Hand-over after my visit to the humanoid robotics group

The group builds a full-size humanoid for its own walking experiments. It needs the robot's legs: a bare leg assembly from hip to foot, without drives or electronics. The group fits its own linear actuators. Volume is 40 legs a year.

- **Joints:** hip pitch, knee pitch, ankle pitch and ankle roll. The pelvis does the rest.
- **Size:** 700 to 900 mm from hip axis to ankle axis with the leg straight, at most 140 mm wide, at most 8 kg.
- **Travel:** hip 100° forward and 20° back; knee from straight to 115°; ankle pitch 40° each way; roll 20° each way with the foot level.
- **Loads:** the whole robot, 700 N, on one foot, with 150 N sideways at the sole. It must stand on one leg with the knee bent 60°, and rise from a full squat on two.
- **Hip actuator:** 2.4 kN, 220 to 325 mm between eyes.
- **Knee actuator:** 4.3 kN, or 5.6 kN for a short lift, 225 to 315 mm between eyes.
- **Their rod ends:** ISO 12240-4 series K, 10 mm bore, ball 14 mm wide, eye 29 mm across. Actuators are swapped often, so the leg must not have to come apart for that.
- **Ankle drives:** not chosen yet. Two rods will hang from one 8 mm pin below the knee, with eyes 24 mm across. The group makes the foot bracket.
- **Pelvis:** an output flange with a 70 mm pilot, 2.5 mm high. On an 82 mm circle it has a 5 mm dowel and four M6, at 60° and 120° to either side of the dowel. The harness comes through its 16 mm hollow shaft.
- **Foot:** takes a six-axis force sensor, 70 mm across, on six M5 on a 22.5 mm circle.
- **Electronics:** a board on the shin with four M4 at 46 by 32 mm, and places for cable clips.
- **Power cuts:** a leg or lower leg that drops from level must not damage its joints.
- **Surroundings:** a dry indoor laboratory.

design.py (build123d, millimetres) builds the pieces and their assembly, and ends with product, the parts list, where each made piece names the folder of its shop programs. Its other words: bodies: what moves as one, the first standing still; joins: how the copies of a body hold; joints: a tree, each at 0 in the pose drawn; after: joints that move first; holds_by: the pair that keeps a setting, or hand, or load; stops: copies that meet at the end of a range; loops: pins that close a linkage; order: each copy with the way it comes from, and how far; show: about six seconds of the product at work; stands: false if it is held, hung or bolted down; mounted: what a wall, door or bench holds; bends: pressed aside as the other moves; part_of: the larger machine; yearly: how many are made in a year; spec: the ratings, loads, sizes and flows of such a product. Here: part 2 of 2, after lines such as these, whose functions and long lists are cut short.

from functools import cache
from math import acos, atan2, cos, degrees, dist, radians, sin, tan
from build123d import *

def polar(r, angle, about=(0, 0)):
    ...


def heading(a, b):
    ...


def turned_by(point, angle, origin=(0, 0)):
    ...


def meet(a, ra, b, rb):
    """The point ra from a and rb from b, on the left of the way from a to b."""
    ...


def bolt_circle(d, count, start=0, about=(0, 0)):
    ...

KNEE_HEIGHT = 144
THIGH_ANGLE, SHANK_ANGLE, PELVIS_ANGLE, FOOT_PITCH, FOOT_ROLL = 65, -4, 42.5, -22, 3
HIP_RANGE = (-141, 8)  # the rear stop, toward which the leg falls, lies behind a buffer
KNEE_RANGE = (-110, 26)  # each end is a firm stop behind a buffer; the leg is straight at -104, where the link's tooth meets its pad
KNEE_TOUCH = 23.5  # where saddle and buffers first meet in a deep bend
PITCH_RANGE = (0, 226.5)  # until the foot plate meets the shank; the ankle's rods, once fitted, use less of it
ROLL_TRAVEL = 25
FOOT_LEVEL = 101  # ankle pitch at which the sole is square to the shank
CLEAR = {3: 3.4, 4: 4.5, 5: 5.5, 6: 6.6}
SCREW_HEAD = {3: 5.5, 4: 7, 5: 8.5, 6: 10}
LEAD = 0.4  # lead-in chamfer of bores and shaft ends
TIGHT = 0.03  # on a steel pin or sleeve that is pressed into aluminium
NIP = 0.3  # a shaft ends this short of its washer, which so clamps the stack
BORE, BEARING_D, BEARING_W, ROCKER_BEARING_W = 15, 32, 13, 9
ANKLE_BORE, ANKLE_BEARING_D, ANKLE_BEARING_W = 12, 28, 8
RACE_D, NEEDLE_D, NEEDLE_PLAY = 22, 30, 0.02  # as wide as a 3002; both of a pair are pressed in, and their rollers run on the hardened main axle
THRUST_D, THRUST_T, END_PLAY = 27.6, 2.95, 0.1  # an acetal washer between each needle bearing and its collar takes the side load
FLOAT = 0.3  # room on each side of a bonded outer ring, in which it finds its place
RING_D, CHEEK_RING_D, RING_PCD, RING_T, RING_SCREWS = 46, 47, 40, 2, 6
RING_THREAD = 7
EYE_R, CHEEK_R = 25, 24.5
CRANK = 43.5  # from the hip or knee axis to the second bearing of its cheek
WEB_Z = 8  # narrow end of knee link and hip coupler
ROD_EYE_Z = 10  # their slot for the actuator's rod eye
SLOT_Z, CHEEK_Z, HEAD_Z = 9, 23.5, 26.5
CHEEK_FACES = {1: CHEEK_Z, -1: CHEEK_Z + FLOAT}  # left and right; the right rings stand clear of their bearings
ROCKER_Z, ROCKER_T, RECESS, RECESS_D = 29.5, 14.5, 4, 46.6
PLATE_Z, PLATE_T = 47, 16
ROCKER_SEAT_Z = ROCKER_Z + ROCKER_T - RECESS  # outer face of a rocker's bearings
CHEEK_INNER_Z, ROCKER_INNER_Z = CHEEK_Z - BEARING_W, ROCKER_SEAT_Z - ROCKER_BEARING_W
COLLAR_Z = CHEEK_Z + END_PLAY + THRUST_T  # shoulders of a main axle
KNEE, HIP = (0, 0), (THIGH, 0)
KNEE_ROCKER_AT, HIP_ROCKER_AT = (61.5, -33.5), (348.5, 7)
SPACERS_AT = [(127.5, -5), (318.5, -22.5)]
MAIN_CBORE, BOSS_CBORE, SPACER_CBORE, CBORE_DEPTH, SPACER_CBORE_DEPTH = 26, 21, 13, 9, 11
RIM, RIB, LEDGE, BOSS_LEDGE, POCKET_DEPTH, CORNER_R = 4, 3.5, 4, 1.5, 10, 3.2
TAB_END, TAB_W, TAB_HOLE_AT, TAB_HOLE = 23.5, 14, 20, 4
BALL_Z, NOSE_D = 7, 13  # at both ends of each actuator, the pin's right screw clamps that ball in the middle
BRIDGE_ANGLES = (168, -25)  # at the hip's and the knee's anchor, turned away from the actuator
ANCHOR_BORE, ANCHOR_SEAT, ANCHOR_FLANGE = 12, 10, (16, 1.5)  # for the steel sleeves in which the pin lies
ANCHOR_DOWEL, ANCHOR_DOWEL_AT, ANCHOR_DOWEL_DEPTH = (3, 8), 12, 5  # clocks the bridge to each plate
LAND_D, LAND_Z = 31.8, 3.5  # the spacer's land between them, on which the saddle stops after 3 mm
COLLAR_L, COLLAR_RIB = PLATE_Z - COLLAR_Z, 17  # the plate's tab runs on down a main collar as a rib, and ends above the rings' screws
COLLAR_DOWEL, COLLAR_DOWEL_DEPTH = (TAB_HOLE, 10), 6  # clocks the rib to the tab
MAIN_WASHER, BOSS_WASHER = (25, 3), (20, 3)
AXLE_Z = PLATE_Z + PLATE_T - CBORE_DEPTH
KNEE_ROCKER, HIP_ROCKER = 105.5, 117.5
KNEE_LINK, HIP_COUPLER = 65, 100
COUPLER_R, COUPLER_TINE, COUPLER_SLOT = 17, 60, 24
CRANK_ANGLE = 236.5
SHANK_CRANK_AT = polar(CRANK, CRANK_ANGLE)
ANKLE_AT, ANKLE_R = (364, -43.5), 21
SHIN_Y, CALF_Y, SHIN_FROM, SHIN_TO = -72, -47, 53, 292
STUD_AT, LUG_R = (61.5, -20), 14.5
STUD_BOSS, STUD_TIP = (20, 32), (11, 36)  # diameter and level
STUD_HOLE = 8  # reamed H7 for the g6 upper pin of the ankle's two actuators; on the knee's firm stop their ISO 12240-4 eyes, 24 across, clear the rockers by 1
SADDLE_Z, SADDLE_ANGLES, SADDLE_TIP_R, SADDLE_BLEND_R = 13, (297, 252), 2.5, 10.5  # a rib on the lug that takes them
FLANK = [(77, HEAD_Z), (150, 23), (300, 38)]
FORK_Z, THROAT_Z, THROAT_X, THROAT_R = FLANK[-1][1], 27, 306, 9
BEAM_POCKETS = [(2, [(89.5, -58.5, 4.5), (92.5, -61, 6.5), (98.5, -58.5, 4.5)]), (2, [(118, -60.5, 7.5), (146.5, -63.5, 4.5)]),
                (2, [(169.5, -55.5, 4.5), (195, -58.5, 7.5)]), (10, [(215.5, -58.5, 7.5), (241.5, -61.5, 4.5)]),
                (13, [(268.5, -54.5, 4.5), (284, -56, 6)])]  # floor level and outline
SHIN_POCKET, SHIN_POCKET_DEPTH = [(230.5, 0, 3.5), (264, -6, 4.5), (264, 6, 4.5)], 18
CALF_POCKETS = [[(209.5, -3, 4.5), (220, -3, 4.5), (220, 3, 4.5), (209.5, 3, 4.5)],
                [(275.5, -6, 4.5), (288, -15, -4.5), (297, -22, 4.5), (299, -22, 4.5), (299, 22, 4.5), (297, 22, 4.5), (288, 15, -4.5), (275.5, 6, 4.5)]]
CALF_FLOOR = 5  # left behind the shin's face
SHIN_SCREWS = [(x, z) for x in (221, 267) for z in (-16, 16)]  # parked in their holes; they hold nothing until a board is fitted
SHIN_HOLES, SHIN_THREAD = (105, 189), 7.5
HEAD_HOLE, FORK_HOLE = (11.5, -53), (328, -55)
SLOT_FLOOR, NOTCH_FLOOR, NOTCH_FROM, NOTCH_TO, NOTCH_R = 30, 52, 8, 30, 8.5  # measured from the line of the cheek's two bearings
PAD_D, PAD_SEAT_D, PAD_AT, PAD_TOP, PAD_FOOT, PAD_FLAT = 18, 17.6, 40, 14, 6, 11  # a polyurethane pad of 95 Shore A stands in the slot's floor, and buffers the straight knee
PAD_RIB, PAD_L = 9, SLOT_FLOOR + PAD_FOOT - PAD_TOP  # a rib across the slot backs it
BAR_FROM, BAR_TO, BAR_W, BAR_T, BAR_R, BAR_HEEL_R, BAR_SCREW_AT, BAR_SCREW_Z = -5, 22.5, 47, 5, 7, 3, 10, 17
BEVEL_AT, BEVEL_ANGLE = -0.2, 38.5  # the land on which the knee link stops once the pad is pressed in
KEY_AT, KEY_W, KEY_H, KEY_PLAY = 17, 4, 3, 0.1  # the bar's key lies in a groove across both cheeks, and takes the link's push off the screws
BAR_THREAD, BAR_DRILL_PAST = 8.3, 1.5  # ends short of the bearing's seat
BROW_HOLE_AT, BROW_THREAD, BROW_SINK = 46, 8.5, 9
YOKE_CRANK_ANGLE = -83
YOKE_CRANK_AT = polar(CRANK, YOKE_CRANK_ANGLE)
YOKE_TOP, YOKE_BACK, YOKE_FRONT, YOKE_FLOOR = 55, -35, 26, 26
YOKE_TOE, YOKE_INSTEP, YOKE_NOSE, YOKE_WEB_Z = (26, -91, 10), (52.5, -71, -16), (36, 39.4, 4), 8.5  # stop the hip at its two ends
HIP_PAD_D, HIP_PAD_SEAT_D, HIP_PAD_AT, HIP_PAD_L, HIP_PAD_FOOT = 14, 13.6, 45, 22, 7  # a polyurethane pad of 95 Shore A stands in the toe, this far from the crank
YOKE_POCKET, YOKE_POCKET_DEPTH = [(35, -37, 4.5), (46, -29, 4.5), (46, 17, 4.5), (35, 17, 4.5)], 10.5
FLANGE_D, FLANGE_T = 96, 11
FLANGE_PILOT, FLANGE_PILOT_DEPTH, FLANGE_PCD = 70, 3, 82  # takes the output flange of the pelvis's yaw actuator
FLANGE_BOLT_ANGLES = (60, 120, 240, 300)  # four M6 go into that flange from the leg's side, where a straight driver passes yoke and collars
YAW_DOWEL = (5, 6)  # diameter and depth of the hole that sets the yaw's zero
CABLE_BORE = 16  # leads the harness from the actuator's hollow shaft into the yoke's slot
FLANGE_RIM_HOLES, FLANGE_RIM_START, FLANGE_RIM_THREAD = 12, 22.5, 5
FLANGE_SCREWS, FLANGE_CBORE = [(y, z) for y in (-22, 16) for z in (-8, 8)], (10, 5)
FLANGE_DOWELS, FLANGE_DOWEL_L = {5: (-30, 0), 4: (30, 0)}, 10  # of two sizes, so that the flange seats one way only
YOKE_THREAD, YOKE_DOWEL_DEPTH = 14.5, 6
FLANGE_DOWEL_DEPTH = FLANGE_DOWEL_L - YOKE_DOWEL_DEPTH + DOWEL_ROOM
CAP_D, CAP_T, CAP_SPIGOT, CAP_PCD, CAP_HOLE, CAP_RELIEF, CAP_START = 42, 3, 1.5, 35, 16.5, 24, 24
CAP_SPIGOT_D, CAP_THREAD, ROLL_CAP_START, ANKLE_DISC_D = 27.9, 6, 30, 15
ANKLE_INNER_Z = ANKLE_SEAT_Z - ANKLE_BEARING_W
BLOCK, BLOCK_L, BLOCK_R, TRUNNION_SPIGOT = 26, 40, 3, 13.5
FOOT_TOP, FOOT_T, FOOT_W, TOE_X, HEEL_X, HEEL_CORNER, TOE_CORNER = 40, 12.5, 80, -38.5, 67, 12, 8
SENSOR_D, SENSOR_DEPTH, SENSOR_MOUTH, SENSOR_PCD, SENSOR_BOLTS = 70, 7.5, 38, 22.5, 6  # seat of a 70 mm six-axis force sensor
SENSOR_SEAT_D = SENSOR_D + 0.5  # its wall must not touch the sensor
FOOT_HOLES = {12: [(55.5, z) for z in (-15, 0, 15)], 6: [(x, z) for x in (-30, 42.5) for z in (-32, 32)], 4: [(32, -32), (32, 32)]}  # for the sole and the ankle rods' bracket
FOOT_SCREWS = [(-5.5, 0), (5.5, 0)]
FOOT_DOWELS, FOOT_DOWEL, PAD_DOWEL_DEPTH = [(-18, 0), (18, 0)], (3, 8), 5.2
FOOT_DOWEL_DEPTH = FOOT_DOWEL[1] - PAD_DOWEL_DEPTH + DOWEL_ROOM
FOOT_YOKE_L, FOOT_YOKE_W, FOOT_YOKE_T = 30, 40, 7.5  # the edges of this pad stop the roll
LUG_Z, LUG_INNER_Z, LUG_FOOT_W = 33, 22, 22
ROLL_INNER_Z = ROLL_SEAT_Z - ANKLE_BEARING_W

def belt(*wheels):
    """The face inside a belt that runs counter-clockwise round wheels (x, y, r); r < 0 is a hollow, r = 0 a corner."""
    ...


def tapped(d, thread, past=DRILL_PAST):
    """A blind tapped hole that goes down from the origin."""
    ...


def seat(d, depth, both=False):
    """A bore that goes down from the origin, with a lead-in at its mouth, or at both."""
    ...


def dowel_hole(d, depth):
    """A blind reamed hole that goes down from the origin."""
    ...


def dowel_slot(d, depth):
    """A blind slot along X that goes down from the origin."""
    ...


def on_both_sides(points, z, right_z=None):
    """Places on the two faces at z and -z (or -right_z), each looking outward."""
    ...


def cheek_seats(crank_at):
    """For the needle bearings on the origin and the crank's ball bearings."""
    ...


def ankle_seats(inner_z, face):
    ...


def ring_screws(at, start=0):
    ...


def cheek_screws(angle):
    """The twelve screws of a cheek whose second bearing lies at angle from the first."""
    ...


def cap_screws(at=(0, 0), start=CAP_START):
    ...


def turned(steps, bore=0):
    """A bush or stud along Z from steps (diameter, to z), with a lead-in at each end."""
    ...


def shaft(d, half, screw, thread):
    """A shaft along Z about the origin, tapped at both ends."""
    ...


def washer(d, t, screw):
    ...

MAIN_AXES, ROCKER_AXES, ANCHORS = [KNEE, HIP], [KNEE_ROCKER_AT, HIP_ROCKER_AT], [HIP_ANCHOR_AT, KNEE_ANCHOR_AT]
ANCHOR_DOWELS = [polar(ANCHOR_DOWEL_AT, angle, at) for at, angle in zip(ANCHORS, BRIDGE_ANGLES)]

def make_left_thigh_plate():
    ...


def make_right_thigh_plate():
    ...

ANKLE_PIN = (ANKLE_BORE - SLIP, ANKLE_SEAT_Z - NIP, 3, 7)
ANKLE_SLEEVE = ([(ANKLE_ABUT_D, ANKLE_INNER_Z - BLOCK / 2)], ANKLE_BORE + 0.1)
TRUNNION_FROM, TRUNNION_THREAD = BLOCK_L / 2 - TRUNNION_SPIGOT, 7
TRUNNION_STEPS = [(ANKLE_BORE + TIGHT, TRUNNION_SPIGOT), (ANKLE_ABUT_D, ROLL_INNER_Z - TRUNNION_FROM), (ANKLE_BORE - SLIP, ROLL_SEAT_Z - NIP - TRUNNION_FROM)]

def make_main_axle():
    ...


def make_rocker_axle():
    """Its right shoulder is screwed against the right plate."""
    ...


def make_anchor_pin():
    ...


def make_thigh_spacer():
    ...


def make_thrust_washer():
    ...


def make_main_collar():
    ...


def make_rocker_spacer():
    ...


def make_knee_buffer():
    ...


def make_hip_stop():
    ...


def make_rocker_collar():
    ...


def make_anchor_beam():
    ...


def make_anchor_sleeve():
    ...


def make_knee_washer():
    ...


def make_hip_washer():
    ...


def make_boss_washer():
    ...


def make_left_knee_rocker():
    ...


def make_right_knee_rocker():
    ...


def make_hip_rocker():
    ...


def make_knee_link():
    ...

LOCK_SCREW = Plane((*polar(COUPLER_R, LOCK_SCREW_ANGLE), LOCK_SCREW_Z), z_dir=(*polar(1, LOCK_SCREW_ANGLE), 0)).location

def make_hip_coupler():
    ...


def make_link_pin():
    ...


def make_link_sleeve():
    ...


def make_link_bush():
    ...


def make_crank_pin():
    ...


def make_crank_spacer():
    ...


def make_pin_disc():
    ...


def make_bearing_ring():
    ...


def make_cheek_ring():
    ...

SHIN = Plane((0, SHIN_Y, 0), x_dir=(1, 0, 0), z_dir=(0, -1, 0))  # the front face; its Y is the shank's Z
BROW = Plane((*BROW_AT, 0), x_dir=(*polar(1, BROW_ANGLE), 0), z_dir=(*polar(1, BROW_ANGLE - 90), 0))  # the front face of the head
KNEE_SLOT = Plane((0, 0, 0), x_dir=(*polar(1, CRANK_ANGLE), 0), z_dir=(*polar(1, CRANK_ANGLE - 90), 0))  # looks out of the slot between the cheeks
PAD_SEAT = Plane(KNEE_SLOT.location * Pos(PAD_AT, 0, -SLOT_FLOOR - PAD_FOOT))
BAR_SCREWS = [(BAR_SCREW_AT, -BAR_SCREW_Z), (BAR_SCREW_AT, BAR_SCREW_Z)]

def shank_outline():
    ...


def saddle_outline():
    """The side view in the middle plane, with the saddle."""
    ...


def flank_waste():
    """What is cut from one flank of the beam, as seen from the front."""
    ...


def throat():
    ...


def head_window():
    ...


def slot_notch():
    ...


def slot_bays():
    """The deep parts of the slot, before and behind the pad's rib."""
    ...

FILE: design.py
def make_shank():
    with BuildPart() as shank:
        extrude(shank_outline(), FORK_Z, both=True)
        extrude(saddle_outline(), SADDLE_Z, both=True)
        # head: faces, studs and the sunken seats of the rings
        for side in (1, -1):
            with BuildSketch(Plane.XY.offset(side * HEAD_Z)):
                with Locations((FLANK[0][0], 0)):
                    Rectangle(150, 170, align=(Align.MAX, Align.CENTER))
            extrude(amount=side * FORK_Z, mode=Mode.SUBTRACT)
            with BuildSketch(Plane.XY.offset(side * CHEEK_FACES[side])):
                with Locations(Rot(0, 0, CRANK_ANGLE) * Pos(CRANK / 2, CHEEK_R)):
                    Rectangle(150, 60, align=(Align.CENTER, Align.MAX))
            extrude(amount=side * FORK_Z, mode=Mode.SUBTRACT)
        for d, z in (STUD_BOSS, STUD_TIP):
            with Locations(STUD_AT):
                Cylinder(d / 2, 2 * z)
        with Locations((*STUD_AT, STUD_TIP[1])):
            add(seat(STUD_HOLE, 2 * STUD_TIP[1], True), mode=Mode.SUBTRACT)
        extrude(head_window(), FORK_Z, both=True, mode=Mode.SUBTRACT)
        # beam and fork
        with BuildSketch(SHIN):
            add([flank_waste(), flank_waste().mirror(Plane.XZ), throat()])
        extrude(amount=SHIN_Y, mode=Mode.SUBTRACT)
        for floor, wheels in BEAM_POCKETS:
            for side in (1, -1):
                with BuildSketch(Plane.XY.offset(side * floor)):
                    add(belt(*wheels))
                extrude(amount=side * FORK_Z, mode=Mode.SUBTRACT)
        with BuildSketch(SHIN):
            add(belt(*SHIN_POCKET))
        extrude(amount=-SHIN_POCKET_DEPTH, mode=Mode.SUBTRACT)
        with BuildSketch(SHIN.offset(-CALF_FLOOR)):
            add([belt(*wheels) for wheels in CALF_POCKETS])
        extrude(amount=SHIN_Y, mode=Mode.SUBTRACT)
        # slot for the knee link, with the pad's rib and seat
        with BuildSketch(KNEE_SLOT.offset(-PAD_TOP)):
            Rectangle(200, 2 * SLOT_Z)
        extrude(amount=PAD_TOP + CHEEK_R + 1, mode=Mode.SUBTRACT)
        with BuildSketch(KNEE_SLOT.offset(-SLOT_FLOOR)):
            add(slot_bays())
        extrude(amount=SLOT_FLOOR, mode=Mode.SUBTRACT)
        with BuildSketch(PAD_SEAT):
            Circle(PAD_SEAT_D / 2)
        extrude(amount=PAD_L, mode=Mode.SUBTRACT)
        with BuildSketch(KNEE_SLOT.offset(-NOTCH_FLOOR)):
            add(slot_notch())
        extrude(amount=NOTCH_FLOOR, mode=Mode.SUBTRACT)
        # bearing seats and their screws
        add(cheek_seats(SHANK_CRANK_AT), mode=Mode.SUBTRACT)
        with Locations(ANKLE_AT):
            add(ankle_seats(ANKLE_INNER_Z, FORK_Z), mode=Mode.SUBTRACT)
        with Locations(*on_both_sides(cheek_screws(CRANK_ANGLE), *CHEEK_FACES.values())):
            add(tapped(3, RING_THREAD), mode=Mode.SUBTRACT)
        with Locations(*on_both_sides([*cap_screws(ANKLE_AT), FORK_HOLE], FORK_Z), *on_both_sides([HEAD_HOLE], HEAD_Z), *[SHIN.location * Pos(x, 0) for x in SHIN_HOLES]):
            add(tapped(3, CAP_THREAD), mode=Mode.SUBTRACT)
        with Locations(*[SHIN.location * Pos(*p) for p in SHIN_SCREWS]):
            add(tapped(4, SHIN_THREAD), mode=Mode.SUBTRACT)
        # groove and screws of the stop bar
        with BuildSketch(BROW):
            with Locations((KEY_AT, 0)):
                Rectangle(KEY_W + KEY_PLAY, 2 * FORK_Z)
        extrude(amount=-KEY_H - NIP, mode=Mode.SUBTRACT)
        with Locations(*[BROW.location * Pos(*p) for p in BAR_SCREWS]):
            add(tapped(5, BAR_THREAD, BAR_DRILL_PAST), mode=Mode.SUBTRACT)
        with Locations(BROW.location * Pos(BROW_HOLE_AT, 0)):
            add(tapped(4, BROW_THREAD), mode=Mode.SUBTRACT)
            CounterSinkHole(4 / 2, BROW_SINK / 2, BROW_THREAD, 90)
    return shank.part


def make_knee_pad():
    with BuildPart() as pad:
        with BuildSketch():
            Circle(PAD_D / 2)
        extrude(amount=PAD_L)
        chamfer(pad.edges().sort_by(Axis.Z)[0], LEAD)
        with Locations((CRANK - PAD_AT, 0, PAD_L)):
            Box(PAD_D, PAD_D, PAD_FLAT, align=(Align.MIN, Align.CENTER, Align.MAX), mode=Mode.SUBTRACT)
    return pad.part


@cache
def bar_outline():
    z = BAR_W / 2
    return belt((BAR_FROM + BAR_R, BAR_R - z, BAR_R), (BAR_TO - BAR_HEEL_R, BAR_HEEL_R - z, BAR_HEEL_R), (BAR_TO - BAR_HEEL_R, z - BAR_HEEL_R, BAR_HEEL_R),
                (BAR_FROM + BAR_R, z - BAR_R, BAR_R))


def make_knee_stop_bar():
    with BuildPart() as bar:
        extrude(bar_outline(), BAR_T, dir=(0, 0, 1))
        with BuildSketch():
            with Locations((KEY_AT, 0)):
                Rectangle(KEY_W, BAR_W)
        extrude(amount=-KEY_H)
        with Locations(*BAR_SCREWS):
            Hole(CLEAR[5] / 2)
        split(bisect_by=Plane((BEVEL_AT, 0, 0), z_dir=(sin(radians(BEVEL_ANGLE)), 0, cos(radians(BEVEL_ANGLE)))))
    return bar.part


# ---- Hip

YOKE_FACE = Plane((YOKE_TOP, 0, 0), x_dir=(0, 1, 0), z_dir=(1, 0, 0))
HIP_PAD_SEAT = Plane((YOKE_FLOOR, YOKE_CRANK_AT[1] - HIP_PAD_AT, 0), x_dir=(0, 1, 0), z_dir=(-1, 0, 0))  # its mouth, in the face of the toe
RIM_HOLES = [Rot(0, 0, FLANGE_RIM_START + 360 * k / FLANGE_RIM_HOLES) * Pos(FLANGE_D / 2, 0, FLANGE_T / 2) * Rot(0, 90, 0) for k in range(FLANGE_RIM_HOLES)]
FLANGE_HOLES, YAW_DOWEL_AT = [polar(FLANGE_PCD / 2, angle) for angle in FLANGE_BOLT_ANGLES], (FLANGE_PCD / 2, 0)


@cache
def yoke_outline():
    return belt((0, 0, CHEEK_R), (*YOKE_CRANK_AT, CHEEK_R), (YOKE_TOP, YOKE_BACK, 0), (YOKE_TOP, YOKE_FRONT, 0))


@cache
def yoke_web():
    return belt((0, 0, CHEEK_R), (*YOKE_CRANK_AT, CHEEK_R), YOKE_TOE, YOKE_INSTEP, (YOKE_TOP, YOKE_BACK, 0), (YOKE_TOP, YOKE_NOSE[1] + YOKE_NOSE[2], 0), YOKE_NOSE)


def make_hip_yoke():
    with BuildPart() as yoke:
        for side, z in CHEEK_FACES.items():
            extrude(yoke_outline(), z, dir=(0, 0, side))
        extrude(yoke_web(), YOKE_WEB_Z, both=True)
        with Locations((YOKE_FLOOR, 0)):
            Box(60, 220, 2 * SLOT_Z, align=(Align.MAX, Align.CENTER, Align.CENTER), mode=Mode.SUBTRACT)
        with Locations(HIP_PAD_SEAT.location):
            add(seat(HIP_PAD_SEAT_D, HIP_PAD_FOOT), mode=Mode.SUBTRACT)
        for side, z in CHEEK_FACES.items():
            with BuildSketch(Plane.XY.offset(side * z)):
                add(belt(*YOKE_POCKET))
            extrude(amount=-side * YOKE_POCKET_DEPTH, mode=Mode.SUBTRACT)
        add(cheek_seats(YOKE_CRANK_AT), mode=Mode.SUBTRACT)
        with Locations(*on_both_sides(cheek_screws(YOKE_CRANK_ANGLE), *CHEEK_FACES.values())):
            add(tapped(3, RING_THREAD), mode=Mode.SUBTRACT)
        with Locations(*[YOKE_FACE.location * Pos(*p) for p in FLANGE_SCREWS]):
            add(tapped(5, YOKE_THREAD), mode=Mode.SUBTRACT)
        for d, at in FLANGE_DOWELS.items():
            with Locations(YOKE_FACE.location * Pos(*at)):
                add(dowel_hole(d, YOKE_DOWEL_DEPTH), mode=Mode.SUBTRACT)
        with Locations(YOKE_FACE.location):
            add(seat(CABLE_BORE, YOKE_TOP - YOKE_FLOOR, True), mode=Mode.SUBTRACT)
    return yoke.part


def make_hip_pad():
    with BuildPart() as pad:
        with BuildSketch():
            Circle(HIP_PAD_D / 2)
        extrude(amount=HIP_PAD_L)
        chamfer(pad.edges().sort_by(Axis.Z)[0], LEAD)
    return pad.part


def make_hip_flange():
    with BuildPart() as flange:
        with BuildSketch():
            Circle(FLANGE_D / 2)
        extrude(amount=FLANGE_T)
        chamfer(flange.edges().filter_by(GeomType.CIRCLE), LEAD)
        with Locations((0, 0, FLANGE_T)):
            add(seat(FLANGE_PILOT, FLANGE_PILOT_DEPTH), mode=Mode.SUBTRACT)
        with Locations(*[(x, y, FLANGE_T - FLANGE_PILOT_DEPTH) for x, y in FLANGE_SCREWS]):
            CounterBoreHole(CLEAR[5] / 2, FLANGE_CBORE[0] / 2, FLANGE_CBORE[1])
        for (d, at), cutter in zip(FLANGE_DOWELS.items(), (dowel_hole, dowel_slot)):
            with Locations(Pos(*at) * Rot(180, 0, 0)):
                add(cutter(d, FLANGE_DOWEL_DEPTH), mode=Mode.SUBTRACT)
        with Locations((0, 0, FLANGE_T - FLANGE_PILOT_DEPTH)):
            add(seat(CABLE_BORE, FLANGE_T - FLANGE_PILOT_DEPTH, True), mode=Mode.SUBTRACT)
        with Locations((*YAW_DOWEL_AT, FLANGE_T)):
            add(dowel_hole(*YAW_DOWEL), mode=Mode.SUBTRACT)
        with Locations(*FLANGE_HOLES):
            Hole(CLEAR[6] / 2)
        with Locations(*RIM_HOLES):
            add(tapped(3, FLANGE_RIM_THREAD), mode=Mode.SUBTRACT)
    return flange.part


# ---- Ankle and foot

SOLE = Plane((0, -FOOT_TOP, 0), x_dir=(1, 0, 0), z_dir=(0, -1, 0))  # the foot plate's top face, looking down
LUG = Plane((0, 0, 0), x_dir=(0, 1, 0), z_dir=(1, 0, 0))  # square to the roll axis
SENSOR_HOLES = bolt_circle(SENSOR_PCD, SENSOR_BOLTS, 30)  # empty as delivered; the six M5 that go in with the sensor carry the ankle's torque


def make_ankle_block():
    with BuildPart() as block:
        with BuildSketch():
            RectangleRounded(BLOCK_L, BLOCK, BLOCK_R)
        extrude(amount=BLOCK / 2, both=True)
        for plane, length in ((Plane.XY, BLOCK), (LUG, BLOCK_L)):
            with Locations(plane.offset(length / 2).location):
                add(seat(ANKLE_BORE, length, True), mode=Mode.SUBTRACT)
    return block.part


def make_ankle_pin():
    return shaft(*ANKLE_PIN)


def make_ankle_sleeve():
    return turned(*ANKLE_SLEEVE)


def make_ankle_trunnion():
    with BuildPart() as trunnion:
        add(turned(TRUNNION_STEPS))
        with Locations((0, 0, TRUNNION_STEPS[-1][1])):
            add(tapped(3, TRUNNION_THREAD), mode=Mode.SUBTRACT)
    return trunnion.part


def make_ankle_disc():
    return washer(ANKLE_DISC_D, RING_T, 3)


def ankle_cap(spigot):
    with BuildPart() as cap:
        with BuildSketch():
            Circle(CAP_D / 2)
        extrude(amount=CAP_T)
        with BuildSketch():
            Circle(CAP_SPIGOT_D / 2)
        extrude(amount=-spigot)
        ends = cap.edges().filter_by(GeomType.CIRCLE).group_by(Axis.Z)
        chamfer(ends[0] + ends[-1], LEAD)
        Hole(CAP_HOLE / 2)
        with BuildSketch():
            Circle(CAP_RELIEF / 2)
        extrude(amount=-spigot, mode=Mode.SUBTRACT)
        with Locations(*cap_screws(start=0)):
            Hole(CLEAR[3] / 2)
    return cap.part


def make_ankle_cap():
    return ankle_cap(CAP_SPIGOT)


def make_ankle_cover():
    return ankle_cap(CAP_SPIGOT - FLOAT)


@cache
def lug_outline():
    return belt((0, 0, ANKLE_R), (-FOOT_TOP, LUG_FOOT_W / 2, 0), (-FOOT_TOP, -LUG_FOOT_W / 2, 0))


def make_foot_yoke():
    with BuildPart() as yoke:
        with BuildSketch(LUG):
            add(lug_outline())
        extrude(amount=LUG_Z, both=True)
        with Locations((0, FOOT_YOKE_T - FOOT_TOP)):
            Box(2 * LUG_INNER_Z, 60, 60, align=(Align.CENTER, Align.MIN, Align.CENTER), mode=Mode.SUBTRACT)
        with BuildSketch(SOLE):
            Rectangle(FOOT_YOKE_L, FOOT_YOKE_W)
        extrude(amount=-FOOT_YOKE_T)
        with Locations(LUG.location):
            add(ankle_seats(ROLL_INNER_Z, LUG_Z), mode=Mode.SUBTRACT)
        with Locations(*[LUG.location * p for p in on_both_sides(cap_screws(start=ROLL_CAP_START), LUG_Z)]):
            add(tapped(3, CAP_THREAD), mode=Mode.SUBTRACT)
        for places, d in ((SENSOR_HOLES, 5), (FOOT_SCREWS, 3)):
            with Locations(*[SOLE.location * Pos(*p) for p in places]):
                Hole(d / 2, FOOT_YOKE_T + 1)
        with Locations(*[SOLE.location * Pos(*p) for p in FOOT_DOWELS]):
            add(dowel_hole(FOOT_DOWEL[0], PAD_DOWEL_DEPTH), mode=Mode.SUBTRACT)
    return yoke.part


@cache
def foot_outline():
    z = FOOT_W / 2
    return belt((TOE_X + TOE_CORNER, TOE_CORNER - z, TOE_CORNER), (HEEL_X - HEEL_CORNER, HEEL_CORNER - z, HEEL_CORNER),
                (HEEL_X - HEEL_CORNER, z - HEEL_CORNER, HEEL_CORNER), (TOE_X + TOE_CORNER, z - TOE_CORNER, TOE_CORNER))


@cache
def sensor_recess():
    with BuildSketch() as recess:
        Circle(SENSOR_SEAT_D / 2)
        Rectangle(SENSOR_D, SENSOR_MOUTH, align=(Align.MAX, Align.CENTER))
        fillet([v for v in recess.vertices() if -SENSOR_D / 2 < v.X < 0], CORNER_R)
    return recess.face()


def make_foot_plate():
    with BuildPart() as plate:
        extrude(foot_outline(), FOOT_T, dir=(0, 0, 1))
        with BuildSketch(Plane.XY.offset(FOOT_T)):
            add(sensor_recess())
        extrude(amount=-SENSOR_DEPTH, mode=Mode.SUBTRACT)
        with Locations((0, 0, FOOT_T)):
            add(seat(SENSOR_SEAT_D, SENSOR_DEPTH), mode=Mode.SUBTRACT)
        for d, places in (*FOOT_HOLES.items(), (CLEAR[5], SENSOR_HOLES), (CLEAR[3], FOOT_SCREWS)):
            with Locations(*places):
                Hole(d / 2)
        for at, cutter in zip(FOOT_DOWELS, (dowel_slot, dowel_hole)):
            with Locations(Pos(*at) * Rot(180, 0, 0)):
                add(cutter(FOOT_DOWEL[0], FOOT_DOWEL_DEPTH), mode=Mode.SUBTRACT)
    return plate.part


# ---- Bought parts

def make_screw(d, length):
    """ISO 4762."""
    key = {3: 2.5, 4: 3, 5: 4, 6: 5}[d]
    with BuildPart() as screw:
        Cylinder(SCREW_HEAD[d] / 2, d, align=(Align.CENTER, Align.CENTER, Align.MIN))
        Cylinder(d / 2, length, align=(Align.CENTER, Align.CENTER, Align.MAX))
        ends = screw.edges().filter_by(GeomType.CIRCLE).group_by(Axis.Z)
        chamfer(ends[0] + ends[-1], d / 10)
        with BuildSketch(Plane.XY.offset(d)):
            RegularPolygon(key / 2, 6, major_radius=False)
        extrude(amount=-0.55 * d, mode=Mode.SUBTRACT)
    return screw.part


def make_dowel(d, length):
    """ISO 2338."""
    with BuildPart() as pin:
        Cylinder(d / 2, length, align=(Align.CENTER, Align.CENTER, Align.MIN))
        chamfer(pin.edges().filter_by(GeomType.CIRCLE), d / 10)
    return pin.part


def make_inner_ring(bore, d, width):
    with BuildPart() as ring:
        with BuildSketch():
            Circle((bore + 0.32 * (d - bore)) / 2)
            Circle(bore / 2, mode=Mode.SUBTRACT)
        extrude(amount=width)
    return ring.part


def make_outer_ring(bore, d, width, balls=12):
    # Cage and balls are drawn in one with the outer ring
    race, land, pitch = bore + 0.32 * (d - bore), d - 0.3 * (d - bore), (bore + d) / 2
    with BuildPart() as ring:
        with BuildSketch():
            Circle(d / 2)
            Circle(land / 2, mode=Mode.SUBTRACT)
        extrude(amount=width)
        chamfer(ring.edges().filter_by(GeomType.CIRCLE).sort_by(SortBy.RADIUS)[-2:], 0.3)
        with BuildSketch(Plane.XY.offset(1.5)):
            Circle(land / 2)
            Circle(race / 2 + 0.03, mode=Mode.SUBTRACT)
        extrude(amount=width - 3)
        with BuildSketch(Plane.XY.offset(0.7)):
            with PolarLocations(pitch / 2, balls):
                Circle((land - race) / 4 - 0.2)
        extrude(amount=width - 1.4)
    return ring.part


def make_needle_bearing():
    # Cage and rollers are drawn in one with the ring, between its two ribs
    with BuildPart() as ring:
        with BuildSketch():
            Circle(NEEDLE_D / 2)
            Circle(RACE_D / 2 + 1, mode=Mode.SUBTRACT)
        extrude(amount=BEARING_W)
        chamfer(ring.edges().filter_by(GeomType.CIRCLE).sort_by(SortBy.RADIUS)[-2:], 0.3)
        with BuildSketch(Plane.XY.offset(2)):
            Circle(RACE_D / 2 + 1)
            Circle((RACE_D + NEEDLE_PLAY) / 2, mode=Mode.SUBTRACT)
        extrude(amount=BEARING_W - 4)
    return ring.part


# ---- Where the links stand

SIDE = Pos(0, 0, KNEE_HEIGHT) * Plane.XZ.location
FLIP = Rot(180, 0, 0)


def link_at(point, angle):
    return SIDE * Pos(*point) * Rot(0, 0, angle)

hip_axis, knee_pivot, hip_pivot = (turned_by(p, THIGH_ANGLE) for p in (HIP, KNEE_ROCKER_AT, HIP_ROCKER_AT))
hip_anchor, knee_anchor = (turned_by(p, THIGH_ANGLE) for p in ANCHORS)
knee_crank, ankle_axis = turned_by(SHANK_CRANK_AT, SHANK_ANGLE), turned_by(ANKLE_AT, SHANK_ANGLE)
hip_crank = turned_by(YOKE_CRANK_AT, PELVIS_ANGLE, hip_axis)
knee_eye = meet(knee_crank, KNEE_LINK, knee_pivot, KNEE_ROCKER)
hip_eye = meet(hip_crank, HIP_COUPLER, hip_pivot, HIP_ROCKER)

thigh, shank, pelvis = link_at(KNEE, THIGH_ANGLE), link_at(KNEE, SHANK_ANGLE), link_at(hip_axis, PELVIS_ANGLE)
knee_rocker, knee_link = link_at(knee_eye, heading(knee_eye, knee_pivot)), link_at(knee_eye, heading(knee_eye, knee_crank))
hip_rocker, coupler = link_at(hip_eye, heading(hip_eye, hip_pivot)), link_at(hip_eye, heading(hip_eye, hip_crank))
cross = link_at(ankle_axis, FOOT_PITCH)
foot = cross * Rot(FOOT_ROLL, 0, 0)


def pair(frame, z, *points, right_z=None):
    """Left and right places at level z, each looking outward."""
    return [frame * p for p in on_both_sides(points or [(0, 0)], z, right_z)]


def spread(frames, points, z=0):
    return [frame * Pos(x, y, z) for frame in frames for x, y in points]


knee_rockers, hip_rockers = pair(knee_rocker, ROCKER_Z), pair(hip_rocker, ROCKER_Z)
rocker_eyes = spread(knee_rockers, [(0, 0), (KNEE_ROCKER, 0)], ROCKER_T - RECESS) + spread(hip_rockers, [(0, 0), (HIP_ROCKER, 0)], ROCKER_T - RECESS)
cheek_frames = [shank * Rot(0, 0, CRANK_ANGLE), pelvis * Rot(0, 0, YOKE_CRANK_ANGLE)]
main_seats = [p for frame in cheek_frames for p in pair(frame, CHEEK_INNER_Z)]
crank_seats = spread(main_seats, [(CRANK, 0)])
collar_seats = pair(thigh * Rot(0, 0, 180), COLLAR_Z) + pair(thigh, COLLAR_Z, HIP)
beams = [thigh * Pos(*at) * Rot(0, 0, angle) for at, angle in zip(ANCHORS, BRIDGE_ANGLES)]
cheeks = [p for frame in cheek_frames for p in pair(frame, CHEEK_FACES[1], right_z=CHEEK_FACES[-1])]
caps = pair(shank * Pos(*ANKLE_AT) * Rot(0, 0, CAP_START), FORK_Z) + pair(foot * LUG.location * Rot(0, 0, ROLL_CAP_START), LUG_Z)
cranks = [knee_link * Pos(KNEE_LINK, 0), coupler * Pos(HIP_COUPLER, 0)]
pin_ends = [p for link, crank in zip((knee_link, coupler), cranks) for p in pair(link, ROCKER_SEAT_Z) + pair(crank, CHEEK_Z)]
flange, sole = pelvis * YOKE_FACE.location, foot * SOLE.location

if __name__ == "__main__":
    main_axle, rocker_axle, anchor_pin, thigh_spacer = make_main_axle(), make_rocker_axle(), make_anchor_pin(), make_thigh_spacer()
    needle_bearing, thrust_washer, main_collar, rocker_collar, knee_buffer = make_needle_bearing(), make_thrust_washer(), make_main_collar(), make_rocker_collar(), make_knee_buffer()
    anchor_beam, anchor_sleeve, knee_washer, hip_washer, boss_washer = make_anchor_beam(), make_anchor_sleeve(), make_knee_washer(), make_hip_washer(), make_boss_washer()
    straight_rocker, link_pin, link_sleeve, link_bush = make_hip_rocker(), make_link_pin(), make_link_sleeve(), make_link_bush()
    crank_pin, crank_spacer = make_crank_pin(), make_crank_spacer()
    pin_disc, bearing_ring, cheek_ring = make_pin_disc(), make_bearing_ring(), make_cheek_ring()
    ankle_sleeve, trunnion, ankle_disc, fixed_cap, cover = make_ankle_sleeve(), make_ankle_trunnion(), make_ankle_disc(), make_ankle_cap(), make_ankle_cover()
    (inner, outer), (rocker_inner, rocker_outer), (ankle_inner, ankle_outer) = ((make_inner_ring(*size), make_outer_ring(*size)) for size in (
        (BORE, BEARING_D, BEARING_W), (BORE, BEARING_D, ROCKER_BEARING_W), (ANKLE_BORE, ANKLE_BEARING_D, ANKLE_BEARING_W)))
    m3x8, m3x10, m3x12, m4x6, m4x12, m5x12, m5x16, m6x16 = (make_screw(*size) for size in ((3, 8), (3, 10), (3, 12), (4, 6), (4, 12), (5, 12), (5, 16), (6, 16)))
    foot_dowel, collar_dowel, anchor_dowel = make_dowel(*FOOT_DOWEL), make_dowel(*COLLAR_DOWEL), make_dowel(*ANCHOR_DOWEL)
    boss_seats = pair(thigh, AXLE_Z, *ROCKER_AXES, *ANCHORS)
    assembly = Compound(children=[
        pelvis * make_hip_yoke(),  # Hip yoke-1
        pelvis * HIP_PAD_SEAT.location * Pos(0, 0, -HIP_PAD_FOOT) * make_hip_pad(),  # Hip pad-1
        flange * make_hip_flange(),  # Hip flange-1
        flange * Pos(*FLANGE_DOWELS[5], -YOKE_DOWEL_DEPTH) * make_dowel(5, FLANGE_DOWEL_L),  # Flange dowel-1
        flange * Pos(*FLANGE_DOWELS[4], -YOKE_DOWEL_DEPTH) * make_dowel(4, FLANGE_DOWEL_L),  # Small flange dowel-1
        *[p * m5x16 for p in spread([flange], FLANGE_SCREWS, FLANGE_T - FLANGE_PILOT_DEPTH - FLANGE_CBORE[1])],  # Flange screw
        thigh * Pos(0, 0, PLATE_Z) * make_left_thigh_plate(),  # Left thigh plate-1
        thigh * FLIP * Pos(0, 0, PLATE_Z) * make_right_thigh_plate(),  # Right thigh plate-1
        *[p * main_axle for p in spread([thigh], MAIN_AXES)],  # Main axle
        *[p * thrust_washer for p in pair(thigh, COLLAR_Z - THRUST_T, *MAIN_AXES)],  # Thrust washer
        *[p * main_collar for p in collar_seats],  # Main collar
        *[p * collar_dowel for p in spread(collar_seats, [(TAB_HOLE_AT, 0)], COLLAR_L - COLLAR_DOWEL_DEPTH)],  # Collar dowel
        *[p * knee_washer for p in pair(thigh, AXLE_Z, KNEE)],  # Knee washer
        *[p * m6x16 for p in pair(thigh, AXLE_Z + MAIN_WASHER[1], KNEE)],  # Knee screw
        *[p * hip_washer for p in pair(thigh, AXLE_Z, HIP)],  # Hip washer
        *[p * m6x16 for p in pair(thigh, AXLE_Z + MAIN_WASHER[1], HIP)],  # Hip screw
        *[p * rocker_axle for p in spread([thigh], ROCKER_AXES)],  # Rocker axle
        thigh * Pos(*KNEE_ROCKER_AT) * make_rocker_spacer(),  # Rocker spacer-1
        *[p * knee_buffer for p in pair(thigh, LAND_Z, KNEE_ROCKER_AT)],  # Knee buffer
        thigh * Pos(*HIP_ROCKER_AT, -ROCKER_INNER_Z) * make_hip_stop(),  # Hip stop-1
        *[p * rocker_collar for p in pair(thigh, ROCKER_SEAT_Z, *ROCKER_AXES)],  # Rocker collar
        *[p * anchor_pin for p in spread([thigh], ANCHORS)],  # Anchor pin
        *[p * anchor_beam for p in beams],  # Anchor beam
        *[p * FLIP * anchor_sleeve for p in pair(thigh, ROD_EYE_Z + ANCHOR_SEAT, *ANCHORS)],  # Anchor sleeve
        *[p * anchor_dowel for p in pair(thigh, PLATE_Z - ANCHOR_DOWEL_DEPTH, *ANCHOR_DOWELS)],  # Anchor dowel
        *[p * boss_washer for p in boss_seats],  # Boss washer
        *[p * Pos(0, 0, BOSS_WASHER[1]) * m4x12 for p in boss_seats],  # Boss screw
        *[p * thigh_spacer for p in spread([thigh], SPACERS_AT)],  # Thigh spacer
        *[p * m6x16 for p in pair(thigh, PLATE_Z + PLATE_T - SPACER_CBORE_DEPTH, *SPACERS_AT)],  # Spacer screw
        knee_rockers[0] * make_left_knee_rocker(),  # Left knee rocker-1
        knee_rockers[1] * make_right_knee_rocker(),  # Right knee rocker-1
        *[p * straight_rocker for p in hip_rockers],  # Hip rocker
        knee_link * make_knee_link(),  # Knee link-1
        coupler * make_hip_coupler(),  # Hip coupler-1
        coupler * LOCK_SCREW * Pos(0, 0, 10 + (BORE + TIGHT) / 2 - COUPLER_R) * m3x10,  # Lock screw-1
        *[p * link_pin for p in (knee_link, coupler)],  # Link pin
        *[p * Pos(0, 0, ROD_EYE_Z) * link_bush for p in (knee_link, coupler)],  # Link bush
        *[p * FLIP * Pos(0, 0, BALL_Z) * link_sleeve for p in (knee_link, coupler)],  # Link sleeve
        *[p * crank_pin for p in cranks],  # Crank pin
        *[p * FLIP * Pos(0, 0, WEB_Z) * crank_spacer for p in cranks],  # Crank spacer
        *[p * pin_disc for p in pin_ends],  # Pin disc
        *[p * Pos(0, 0, RING_T) * m3x8 for p in pin_ends],  # Disc screw
        *[p * needle_bearing for p in main_seats],  # Needle bearing
        *[p * inner for p in crank_seats],  # Bearing inner
        *[p * outer for p in crank_seats],  # Bearing outer
        *[p * Pos(0, 0, -ROCKER_BEARING_W) * rocker_inner for p in rocker_eyes],  # Rocker bearing inner
        *[p * Pos(0, 0, -ROCKER_BEARING_W) * rocker_outer for p in rocker_eyes],  # Rocker bearing outer
        *[p * bearing_ring for p in rocker_eyes],  # Bearing ring
        *[p * m3x8 for p in spread(rocker_eyes, ring_screws((0, 0), 30), RING_T)],  # Ring screw
        *[p * Pos(x, 0) * Rot(0, 0, turn) * cheek_ring for p in cheeks for x, turn in ((0, 0), (CRANK, 180))],  # Cheek ring
        *[p * m3x8 for p in spread(cheeks, cheek_screws(0), RING_T)],  # Cheek screw
        shank * make_shank(),  # Shank-1
        shank * PAD_SEAT.location * make_knee_pad(),  # Knee pad-1
        shank * BROW.location * make_knee_stop_bar(),  # Knee stop bar-1
        *[p * m5x12 for p in spread([shank * BROW.location], BAR_SCREWS, BAR_T)],  # Bar screw
        *[p * m4x6 for p in spread([shank * SHIN.location], SHIN_SCREWS)],  # Shin screw
        cross * make_ankle_block(),  # Ankle block-1
        cross * make_ankle_pin(),  # Ankle pin-1
        *[p * ankle_sleeve for p in pair(cross, BLOCK / 2)],  # Ankle sleeve
        *[p * trunnion for p in pair(cross * LUG.location, TRUNNION_FROM)],  # Ankle trunnion
        *[p * Pos(0, 0, -CAP_SPIGOT - ANKLE_BEARING_W) * ankle_inner for p in caps],  # Ankle bearing inner
        *[p * Pos(0, 0, -CAP_SPIGOT - ANKLE_BEARING_W) * ankle_outer for p in caps],  # Ankle bearing outer
        *[p * Pos(0, 0, -CAP_SPIGOT) * ankle_disc for p in caps],  # Ankle disc
        *[p * Pos(0, 0, RING_T - CAP_SPIGOT) * m3x8 for p in caps[:2]],  # Pitch screw
        *[p * Pos(0, 0, RING_T - CAP_SPIGOT) * m3x8 for p in caps[2:]],  # Trunnion screw
        *[p * fixed_cap for p in caps[::2]],  # Ankle cap
        *[p * cover for p in caps[1::2]],  # Ankle cover
        *[p * m3x8 for p in spread(caps, cap_screws(start=0), CAP_T)],  # Cap screw
        foot * make_foot_yoke(),  # Foot yoke-1
        sole * make_foot_plate(),  # Foot plate-1
        *[p * foot_dowel for p in spread([sole], FOOT_DOWELS, -PAD_DOWEL_DEPTH)],  # Foot dowel
        *[p * m3x12 for p in spread([sole], FOOT_SCREWS, FOOT_T - SENSOR_DEPTH)],  # Foot screw
    ])


# ---- The product

def named(piece, *numbers):
    """Copies by number; a pair (first, last) stands for all between."""
    return [f"{piece}-{k}" for n in numbers for k in (range(n[0], n[1] + 1) if isinstance(n, tuple) else [n])]


def point(frame, x=0, y=0, z=0):
    return [round(v, 4) for v in (frame * Pos(x, y, z)).position]


def way(frame, x, y, z):
    return [round(v, 6) for v in (frame * Pos(x, y, z)).position - frame.position]


def put(copies, comes_from=None, travel=30):
    return {"put": copies, "from": comes_from, "travel": travel} if comes_from else {"put": copies}


def bearing(k, kind="Bearing"):
    return [f"{kind} inner-{k}", f"{kind} outer-{k}"]


LEFT, RIGHT = [0, -1, 0], [0, 1, 0]
SIDES = (LEFT, RIGHT)
ROCKERS = {"left knee rocker": "Left knee rocker-1", "right knee rocker": "Right knee rocker-1", "left hip rocker": "Hip rocker-1", "right hip rocker": "Hip rocker-2"}


def rocker_group(k, name):
    eyes, side = (2 * k + 1, 2 * k + 2), SIDES[k % 2]
    return {"group": name, "steps": [put([ROCKERS[name]]), *[put(bearing(e, "Rocker bearing"), side, 15) for e in eyes], put(named("Bearing ring", eyes), side, 10),
                                     put(named("Ring screw", (12 * k + 1, 12 * k + 12)), side, 15)]}


def disc_steps(k, side):
    return [put(named("Pin disc", k), side, 10), put(named("Disc screw", k), side, 15)]


def cheek_steps(k, link, comes_from):
    """The link goes between the cheeks of the shank (k = 0) or the hip yoke (k = 1). The left cheek is closed first, on its pressed bearings."""
    steps = [put([link], comes_from, 70), put(named("Crank pin", k + 1), LEFT, 60)]
    for s, side in enumerate(SIDES):
        n = 2 * k + s
        steps += [put(named("Crank spacer", k + 1), side, 25)] if s else []
        steps += [put(named("Needle bearing", n + 1), side, 18), put(named("Cheek ring", 2 * n + 1), side, 10), put(bearing(n + 1), side, 18), put(named("Cheek ring", 2 * n + 2), side, 10),
                  put(named("Cheek screw", (12 * n + 1, 12 * n + 12)), side, 15), *disc_steps(4 * k + 3 + s, side), put(named("Link sleeve" if s else "Link bush", k + 1), side, 25)]
    return steps + [put(named("Link pin", k + 1), LEFT, 85)]


def right_rocker_steps(k, name):
    return [put([f"@{name}"], RIGHT, 15), *disc_steps(4 * k + 2, RIGHT)]


def cap_steps(k, side):
    return [put(bearing(k, "Ankle bearing"), side, 12), put(named("Ankle disc", k), side, 8), put(named("Ankle cap" if k % 2 else "Ankle cover", (k + 1) // 2), side, 8),
            put(named("Cap screw", (6 * k - 5, 6 * k)), side, 10), put(named("Pitch screw", k) if k < 3 else named("Trunnion screw", k - 2), side, 15)]


def anchor_beam_group(k):
    """Each sleeve goes into the gap from the side, and is drawn into its bore by a bolt through the barrel."""
    aside = way(beams[k - 1], -25, 0, 0)
    return {"group": f"anchor beam {k}", "steps": [
        put(named("Anchor beam", k)), *[{"put": named("Anchor sleeve", 2 * k - 1 + s), "path": [[-(ANCHOR_SEAT + 1) * v for v in side], aside]} for s, side in enumerate(SIDES)],
        *[put(named("Anchor dowel", 2 * k - 1 + s), side, 15) for s, side in enumerate(SIDES)]]}


def collar_group(k):
    return {"group": f"main collar {k}", "steps": [put(named("Main collar", k)), put(named("Collar dowel", k), SIDES[(k - 1) % 2], 10)]}


def plate_screws(s):
    side, ends = SIDES[s], (1 + s, 3 + s)
    return [put(named("Knee washer", 1 + s) + named("Hip washer", 1 + s) + named("Boss washer", *ends), side, 15),
            put(named("Knee screw", 1 + s) + named("Hip screw", 1 + s) + named("Boss screw", *ends) + named("Spacer screw", *ends), side, 30)]


def anchor_pin_group(k):
    """With its left washer for a head, the pin goes in last, and comes out alone when an actuator is fitted."""
    return {"group": f"anchor pin {k}", "steps": [put(named("Anchor pin", k)), put(named("Boss washer", 3 + 2 * k), LEFT, 10), put(named("Boss screw", 3 + 2 * k), LEFT, 15)]}


def main_collars(s):
    return [put([f"@main collar {k + s}"], LEFT, 30) for k in (1, 3)]


def rocker_collars_and_washers(s):
    return put([copy for piece in ("Rocker collar", "Thrust washer") for copy in named(piece, 1 + s, 3 + s)], LEFT, 110)


def made(name, material, finish, **more):
    return name, {"folder": name.lower().replace(" ", "_"), "material": material, "finish": finish, **more}


# Walking asks about half of that thrust. The knee's short peak lifts the body on one leg from 90 degrees of bend, and on both from the buffers.
# Static safety of the bearings (C0: RNA 4903 14.6 kN, 3002 5.4 kN, 6002 2.85 kN) at rated thrust: hip 2.8 and knee 3.0 under body weight and side push,
# or 2.2 with the tilt of their axles; cranks 2.0 and rockers 1.5. The peak, which is for lifting only, leaves 1.5 at the knee's crank and 1.15 in its rockers.
# The knee actuator's stroke ends at the straight leg: driven into the pad at rated thrust, crank and rockers would be left with 1.0 and 1.1.
# The pad takes at least 6 J before the bar is met; the lower leg, falling from level, brings 4.5 J. The two buffers take 15 J before the land is met.
# The knee's anchor pin bends with 115 MPa walking, 230 at rated thrust and 290 at the peak; the clamped ball takes about half of that off it.
BODY_WEIGHT, SIDE_PUSH, HIP_THRUST, KNEE_THRUST = 700, 150, 2400, 4300
KNEE_PEAK = round(1.3 * KNEE_THRUST, -2)
BLACK, BRIGHT = "#2b2c2e anodised aluminium", "stainless steel"
up, heel, down = way(pelvis, 1, 0, 0), way(foot, 1, 0, 0), way(foot, 0, -1, 0)
toe, brow = [-v for v in heel], way(shank * BROW.location, 0, 0, 1)

product = {
    "name": "Machined biped leg",
    "yearly": 40,
    "part_of": "humanoid robot",
    "stands": False,
    "mounted": ["Hip flange-1"],
    "pieces": {
        **dict(made(name, "aluminium 7075-T6", BLACK) for name in (
            "Left thigh plate", "Right thigh plate", "Left knee rocker", "Right knee rocker", "Hip rocker", "Knee link", "Hip coupler", "Shank",
            "Hip yoke", "Hip flange", "Ankle block", "Foot yoke", "Foot plate", "Rocker axle", "Rocker spacer", "Hip stop", "Anchor beam")),
        **dict(made(name, "aluminium 6061-T6", BLACK) for name in (
            "Thigh spacer", "Main collar", "Rocker collar", "Crank spacer", "Ankle sleeve", "Ankle cap", "Ankle cover", "Bearing ring", "Cheek ring")),
        **dict(made(name, "wear steel 450 HB", "blackened steel") for name in ("Pin disc", "Ankle disc", "Hip washer", "Boss washer", "Knee stop bar")),
        **dict(made(name, "alloy steel 42CrMo4", "blackened steel") for name in (
            "Crank pin", "Link pin", "Ankle pin", "Link sleeve", "Link bush", "Anchor sleeve", "Ankle trunnion")),
        **dict(made(name, "TPU", "dark grey plastic") for name in ("Knee buffer", "Knee pad", "Hip pad")),
        **dict([made("Main axle", "case-hardening steel 16MnCr5", "steel"), made("Anchor pin", "alloy steel 42CrMo4", "steel"),
                made("Knee washer", "stainless steel 420", BRIGHT), made("Thrust washer", "acetal (POM)", "black plastic")]),
        # Black screws are class 12.9, the knee's A4-80. All go in with threadlocker; those in the ends of shafts at 1.3 N m (M3, 2.2 kN), 4 (M4, 6 kN) and 9 (M6, 9 kN).
        # The bar's screws take 8 N m (9 kN each).
        **{name: {"bought": f"ISO4762 {size}", "finish": "blackened steel"} for name, size in {
            "Flange screw": "M5x16", "Hip screw": "M6x16", "Spacer screw": "M6x16", "Boss screw": "M4x12", "Bar screw": "M5x12", "Shin screw": "M4x6", "Lock screw": "M3x10",
            "Disc screw": "M3x8", "Ring screw": "M3x8", "Cheek screw": "M3x8", "Pitch screw": "M3x8", "Cap screw": "M3x8", "Trunnion screw": "M3x8",
            "Foot screw": "M3x12"}.items()},
        "Knee screw": {"bought": "ISO4762 M6x16", "finish": BRIGHT},
        "Flange dowel": {"bought": "ISO2338 5x10"},
        "Small flange dowel": {"bought": "ISO2338 4x10"},
        "Collar dowel": {"bought": "ISO2338 4x10"},
        "Foot dowel": {"bought": "ISO2338 3x8"},
        "Anchor dowel": {"bought": "ISO2338 3x8"},
        "Needle bearing": {"bought": "needle roller bearing RNA 4903, 22x30x13", "finish": "steel", "material": "bearing steel 100Cr6", "grams": 22},
        **{f"Bearing {ring}": {"bought": "double-row angular contact ball bearing 3002 C3, 15x32x13", "finish": "steel", "material": "bearing steel 100Cr6", "grams": grams}
           for ring, grams in (("inner", 12), ("outer", 24))},
        **{f"Rocker bearing {ring}": {"bought": "BEARING 6002", "grams": grams} for ring, grams in (("inner", 9), ("outer", 21))},
        **{f"Ankle bearing {ring}": {"bought": "BEARING 6001", "grams": grams} for ring, grams in (("inner", 6), ("outer", 15))},
    },
    "bodies": {
        "pelvis": ["Hip yoke-1", "Hip pad-1", "Hip flange-1", "Flange dowel-1", "Small flange dowel-1", *named("Flange screw", (1, 4)), *named("Cheek ring", (5, 8)),
                   *named("Cheek screw", (25, 48)), *named("Needle bearing", 3, 4), *named("Bearing outer", 3, 4)],
        "thigh": ["Left thigh plate-1", "Right thigh plate-1", "Rocker spacer-1", "Hip stop-1", *named("Rocker bearing inner", 2, 4, 6, 8),
                  *[copy for piece in ("Main axle", "Rocker axle", "Anchor beam", "Anchor pin", "Thigh spacer", "Knee buffer") for copy in named(piece, 1, 2)],
                  *[copy for piece in ("Knee washer", "Knee screw", "Hip washer", "Hip screw") for copy in named(piece, 1, 2)],
                  *[copy for piece in ("Main collar", "Collar dowel", "Thrust washer", "Rocker collar", "Anchor sleeve", "Anchor dowel", "Spacer screw") for copy in named(piece, (1, 4))],
                  *named("Boss washer", (1, 8)), *named("Boss screw", (1, 8))],
        **{name: [copy, *named("Rocker bearing outer", (2 * k + 1, 2 * k + 2)), *named("Bearing ring", (2 * k + 1, 2 * k + 2)), *named("Ring screw", (12 * k + 1, 12 * k + 12))]
           for k, (name, copy) in enumerate(ROCKERS.items())},
        "knee link": ["Knee link-1", "Link pin-1", "Crank pin-1", "Link bush-1", "Link sleeve-1", "Crank spacer-1", *named("Pin disc", (1, 4)),
                      *named("Disc screw", (1, 4)), *named("Rocker bearing inner", 1, 3), *named("Bearing inner", 1, 2)],
        "hip coupler": ["Hip coupler-1", "Lock screw-1", "Link pin-2", "Crank pin-2", "Link bush-2", "Link sleeve-2", "Crank spacer-2", *named("Pin disc", (5, 8)),
                        *named("Disc screw", (5, 8)), *named("Rocker bearing inner", 5, 7), *named("Bearing inner", 3, 4)],
        "shank": ["Shank-1", "Knee pad-1", "Knee stop bar-1", *named("Bar screw", 1, 2), *named("Shin screw", (1, 4)), *named("Cheek ring", (1, 4)), *named("Cheek screw", (1, 24)),
                  *named("Needle bearing", 1, 2), *named("Bearing outer", 1, 2), *named("Ankle bearing outer", 1, 2), "Ankle cap-1", "Ankle cover-1", *named("Cap screw", (1, 12))],
        "ankle cross": ["Ankle block-1", "Ankle pin-1", *named("Ankle bearing inner", (1, 4)), *named("Ankle disc", (1, 4)),
                        *[copy for piece in ("Ankle sleeve", "Ankle trunnion", "Pitch screw", "Trunnion screw") for copy in named(piece, 1, 2)]],
        "foot": ["Foot yoke-1", "Foot plate-1", *named("Foot dowel", 1, 2), *named("Foot screw", 1, 2), *named("Ankle bearing outer", 3, 4), "Ankle cap-2", "Ankle cover-2",
                 *named("Cap screw", (13, 24))],
    },
    "joins": [[copy, housing, "press"] for housing, copies in {
        **{copy: named("Rocker bearing outer", (2 * k + 1, 2 * k + 2)) for k, copy in enumerate(ROCKERS.values())},
        **{f"Anchor beam-{k}": named("Anchor sleeve", 2 * k - 1, 2 * k) for k in (1, 2)},
        **{f"Main collar-{k}": named("Collar dowel", k) for k in (1, 2, 3, 4)},
        **{f"Knee buffer-{k}": ["Rocker spacer-1"] for k in (1, 2)},
        **{link: [f"{piece}-{k}" for piece in ("Crank pin", "Link bush", "Link sleeve")] for k, link in enumerate(("Knee link-1", "Hip coupler-1"), 1)},
        "Shank-1": [*named("Needle bearing", 1, 2), "Bearing outer-1", "Ankle bearing outer-1", "Knee pad-1"],
        "Hip yoke-1": [*named("Needle bearing", 3, 4), "Bearing outer-3", "Hip pad-1"],
        "Ankle block-1": named("Ankle trunnion", 1, 2),
        "Foot yoke-1": ["Ankle bearing outer-3"]}.items() for copy in copies] + [[copy, housing, "glue"] for housing, copies in {
        "Shank-1": ["Bearing outer-2", "Ankle bearing outer-2"],
        "Hip yoke-1": ["Bearing outer-4"],
        "Foot yoke-1": ["Ankle bearing outer-4"]}.items() for copy in copies],
    # The leg is delivered without actuators and electrics, so every axis swings freely between its stops.
    "joints": [
        {"name": "hip", "type": "hinge", "on": "pelvis", "moves": "thigh", "at": point(pelvis), "axis": LEFT, "range": HIP_RANGE, "holds_by": "posed"},
        {"name": "knee", "type": "hinge", "on": "thigh", "moves": "shank", "at": point(shank), "axis": LEFT, "range": KNEE_RANGE, "holds_by": "posed"},
        {"name": "ankle pitch", "type": "hinge", "on": "shank", "moves": "ankle cross", "at": point(cross), "axis": LEFT, "range": PITCH_RANGE, "holds_by": "hand"},
        {"name": "ankle roll", "type": "hinge", "on": "ankle cross", "moves": "foot", "at": point(cross), "axis": heel,
         "range": [-ROLL_TRAVEL - FOOT_ROLL, ROLL_TRAVEL - FOOT_ROLL], "after": {"ankle pitch": FOOT_LEVEL}, "holds_by": "hand"},
        *[{"name": name, "type": "hinge", "on": "thigh", "moves": name, "at": point(rocker_eyes[2 * k + 1], z=-ROCKER_BEARING_W / 2), "axis": LEFT} for k, name in enumerate(ROCKERS)],
        {"name": "knee link", "type": "hinge", "on": "left knee rocker", "moves": "knee link", "at": point(rocker_eyes[0], z=-ROCKER_BEARING_W / 2), "axis": LEFT},
        {"name": "hip coupler", "type": "hinge", "on": "left hip rocker", "moves": "hip coupler", "at": point(rocker_eyes[4], z=-ROCKER_BEARING_W / 2), "axis": LEFT},
    ],
    "loops": [
        {"between": ["knee link", "shank"], "at": point(cranks[0]), "axis": LEFT},
        {"between": ["hip coupler", "pelvis"], "at": point(cranks[1]), "axis": LEFT},
        {"between": ["right knee rocker", "knee link"], "at": point(rocker_eyes[2], z=-ROCKER_BEARING_W / 2), "axis": LEFT},
        {"between": ["right hip rocker", "hip coupler"], "at": point(rocker_eyes[6], z=-ROCKER_BEARING_W / 2), "axis": LEFT},
    ],
    "stops": [
        {"joint": "hip", "at": HIP_RANGE[0], "between": ["Hip yoke-1", "Hip stop-1"]},
        {"joint": "hip", "at": HIP_RANGE[1], "between": ["Hip coupler-1", "Hip yoke-1"]},
        {"joint": "knee", "at": KNEE_RANGE[0], "between": ["Knee link-1", "Knee stop bar-1"]},
        {"joint": "knee", "at": KNEE_RANGE[1], "between": ["Shank-1", "Rocker spacer-1"]},
        *[{"joint": "ankle pitch", "at": end, "between": ["Foot plate-1", "Shank-1"]} for end in PITCH_RANGE],
        *[{"joint": "ankle roll", "at": side * ROLL_TRAVEL - FOOT_ROLL, "between": ["Foot yoke-1", "Shank-1"]} for side in (-1, 1)],
    ],
    "bends": [["Hip pad-1", "Hip coupler-1"], ["Knee pad-1", "Knee link-1"], ["Knee buffer-1", "Shank-1"], ["Knee buffer-2", "Shank-1"]],
    "order": [
        *[rocker_group(k, name) for k, name in enumerate(ROCKERS)],
        {"group": "hip", "steps": [
            put(["Hip yoke-1"]), put(["Hip pad-1"], way(pelvis, -1, 0, 0), 15),
            put(["Flange dowel-1", "Small flange dowel-1"], up, 10), put(["Hip flange-1"], up, 15), put(named("Flange screw", (1, 4)), up, 25),
            *cheek_steps(1, "Hip coupler-1", way(coupler, -1, 0, 0)), put(["Lock screw-1"], way(coupler * LOCK_SCREW, 0, 0, 1), 15), *right_rocker_steps(1, "right hip rocker")]},
        {"group": "foot", "steps": [
            put(["Foot yoke-1"]), put(named("Foot dowel", 1, 2), down, 12), put(["Foot plate-1"], down, 10), put(named("Foot screw", 1, 2), down, 22),
            put(["Ankle block-1"], [-v for v in down], 40), put(["Ankle trunnion-1"], heel, 35), put(["Ankle trunnion-2"], toe, 35), *cap_steps(3, heel), *cap_steps(4, toe)]},
        {"group": "lower leg", "steps": [
            put(["Shank-1"]), put(["Knee pad-1"], way(shank * PAD_SEAT.location, 0, 0, 1), 65), *cheek_steps(0, "Knee link-1", way(knee_link, -1, 0, 0)),
            put(["Knee stop bar-1"], brow, 10), put(named("Bar screw", 1, 2), brow, 15),
            put(named("Shin screw", (1, 4)), way(shank, 0, -1, 0), 10), put(["@foot"], heel, 90), put(["Ankle pin-1"], LEFT, 80),
            *[step for s, side in enumerate(SIDES) for step in (put(named("Ankle sleeve", s + 1), side, 30), *cap_steps(s + 1, side))], *right_rocker_steps(0, "right knee rocker")]},
        {"group": "buffer", "steps": [put(["Rocker spacer-1"]), *[put(named("Knee buffer", s + 1), side, 30) for s, side in enumerate(SIDES)]]},
        *[collar_group(k) for k in (1, 2, 3, 4)], *[group(k) for group in (anchor_beam_group, anchor_pin_group) for k in (1, 2)],
        put(["Right thigh plate-1"]), *main_collars(1),
        put([copy for piece in ("Main axle", "Rocker axle", "Thigh spacer") for copy in named(piece, 1, 2)], LEFT, 35),
        *plate_screws(1), rocker_collars_and_washers(1),
        put(["@lower leg"], LEFT, 110), put(["@hip"], LEFT, 110), put(["@buffer"], LEFT, 90), put(["Hip stop-1"], LEFT, 90), *[put([f"@anchor beam {k}"], LEFT, 110) for k in (1, 2)],
        put(["@left knee rocker"], LEFT, 30), *disc_steps(1, LEFT), put(["@left hip rocker"], LEFT, 30), *disc_steps(5, LEFT),
        rocker_collars_and_washers(0), *main_collars(0), put(["Left thigh plate-1"], LEFT, 15), *plate_screws(0),
        *[put([f"@anchor pin {k}"], LEFT, 125) for k in (1, 2)], put(named("Boss washer", 6, 8), RIGHT, 15), put(named("Boss screw", 6, 8), RIGHT, 30),
    ],
    "show": [
        {"move": {"hip": -15, "knee": KNEE_TOUCH - 1, "ankle pitch": 60}, "seconds": 0.6},
        {"move": {"hip": -95, "knee": -5, "ankle pitch": FOOT_LEVEL - 20}, "seconds": 1.1},
        {"move": {"hip": -55, "knee": -95, "ankle pitch": FOOT_LEVEL}, "seconds": 1.0},
        {"move": {"ankle roll": 18}, "seconds": 0.3},
        {"move": {"ankle roll": -22}, "seconds": 0.5},
        {"move": {"ankle roll": 0}, "seconds": 0.3},
        {"move": {"hip": -42, "knee": -85, "ankle pitch": FOOT_LEVEL + 15}, "seconds": 0.5},
        {"move": {"hip": -65, "knee": -20, "ankle pitch": FOOT_LEVEL - 10}, "seconds": 0.8},
        {"move": {"hip": -15, "knee": 20, "ankle pitch": 40}, "seconds": 0.8},
        {"move": {"hip": 0, "knee": 0, "ankle pitch": 0}, "seconds": 0.5},
    ],
    "spec": {
        "grams": 6000,
        "mates": [["Hip flange-1", f"PCD {FLANGE_PCD}"], ["Foot yoke-1", f"PCD {SENSOR_PCD}"]],
        "loads": [
            {"on": "Foot plate-1", "newtons": BODY_WEIGHT, "way": [-v for v in down], "at": point(sole, z=FOOT_T - SENSOR_DEPTH)},
            {"on": "Foot plate-1", "newtons": SIDE_PUSH, "way": RIGHT, "at": point(sole, z=FOOT_T - SENSOR_DEPTH)},
            *[{"on": copy, "newtons": force, "way": way(link_at(anchor, heading(eye, anchor)), 1, 0, 0), "at": point(link_at(anchor, 0))} for copy, force, anchor, eye in (
                ("Anchor pin-1", HIP_THRUST, hip_anchor, hip_eye), ("Anchor pin-2", KNEE_PEAK, knee_anchor, knee_eye))],
            *[{"on": copy, "newtons": force, "way": way(link_at(anchor, heading(anchor, eye)), 1, 0, 0), "at": point(link_at(eye, 0))} for copy, force, anchor, eye in (
                ("Link pin-2", HIP_THRUST, hip_anchor, hip_eye), ("Link pin-1", KNEE_PEAK, knee_anchor, knee_eye))],
        ],
    },
}
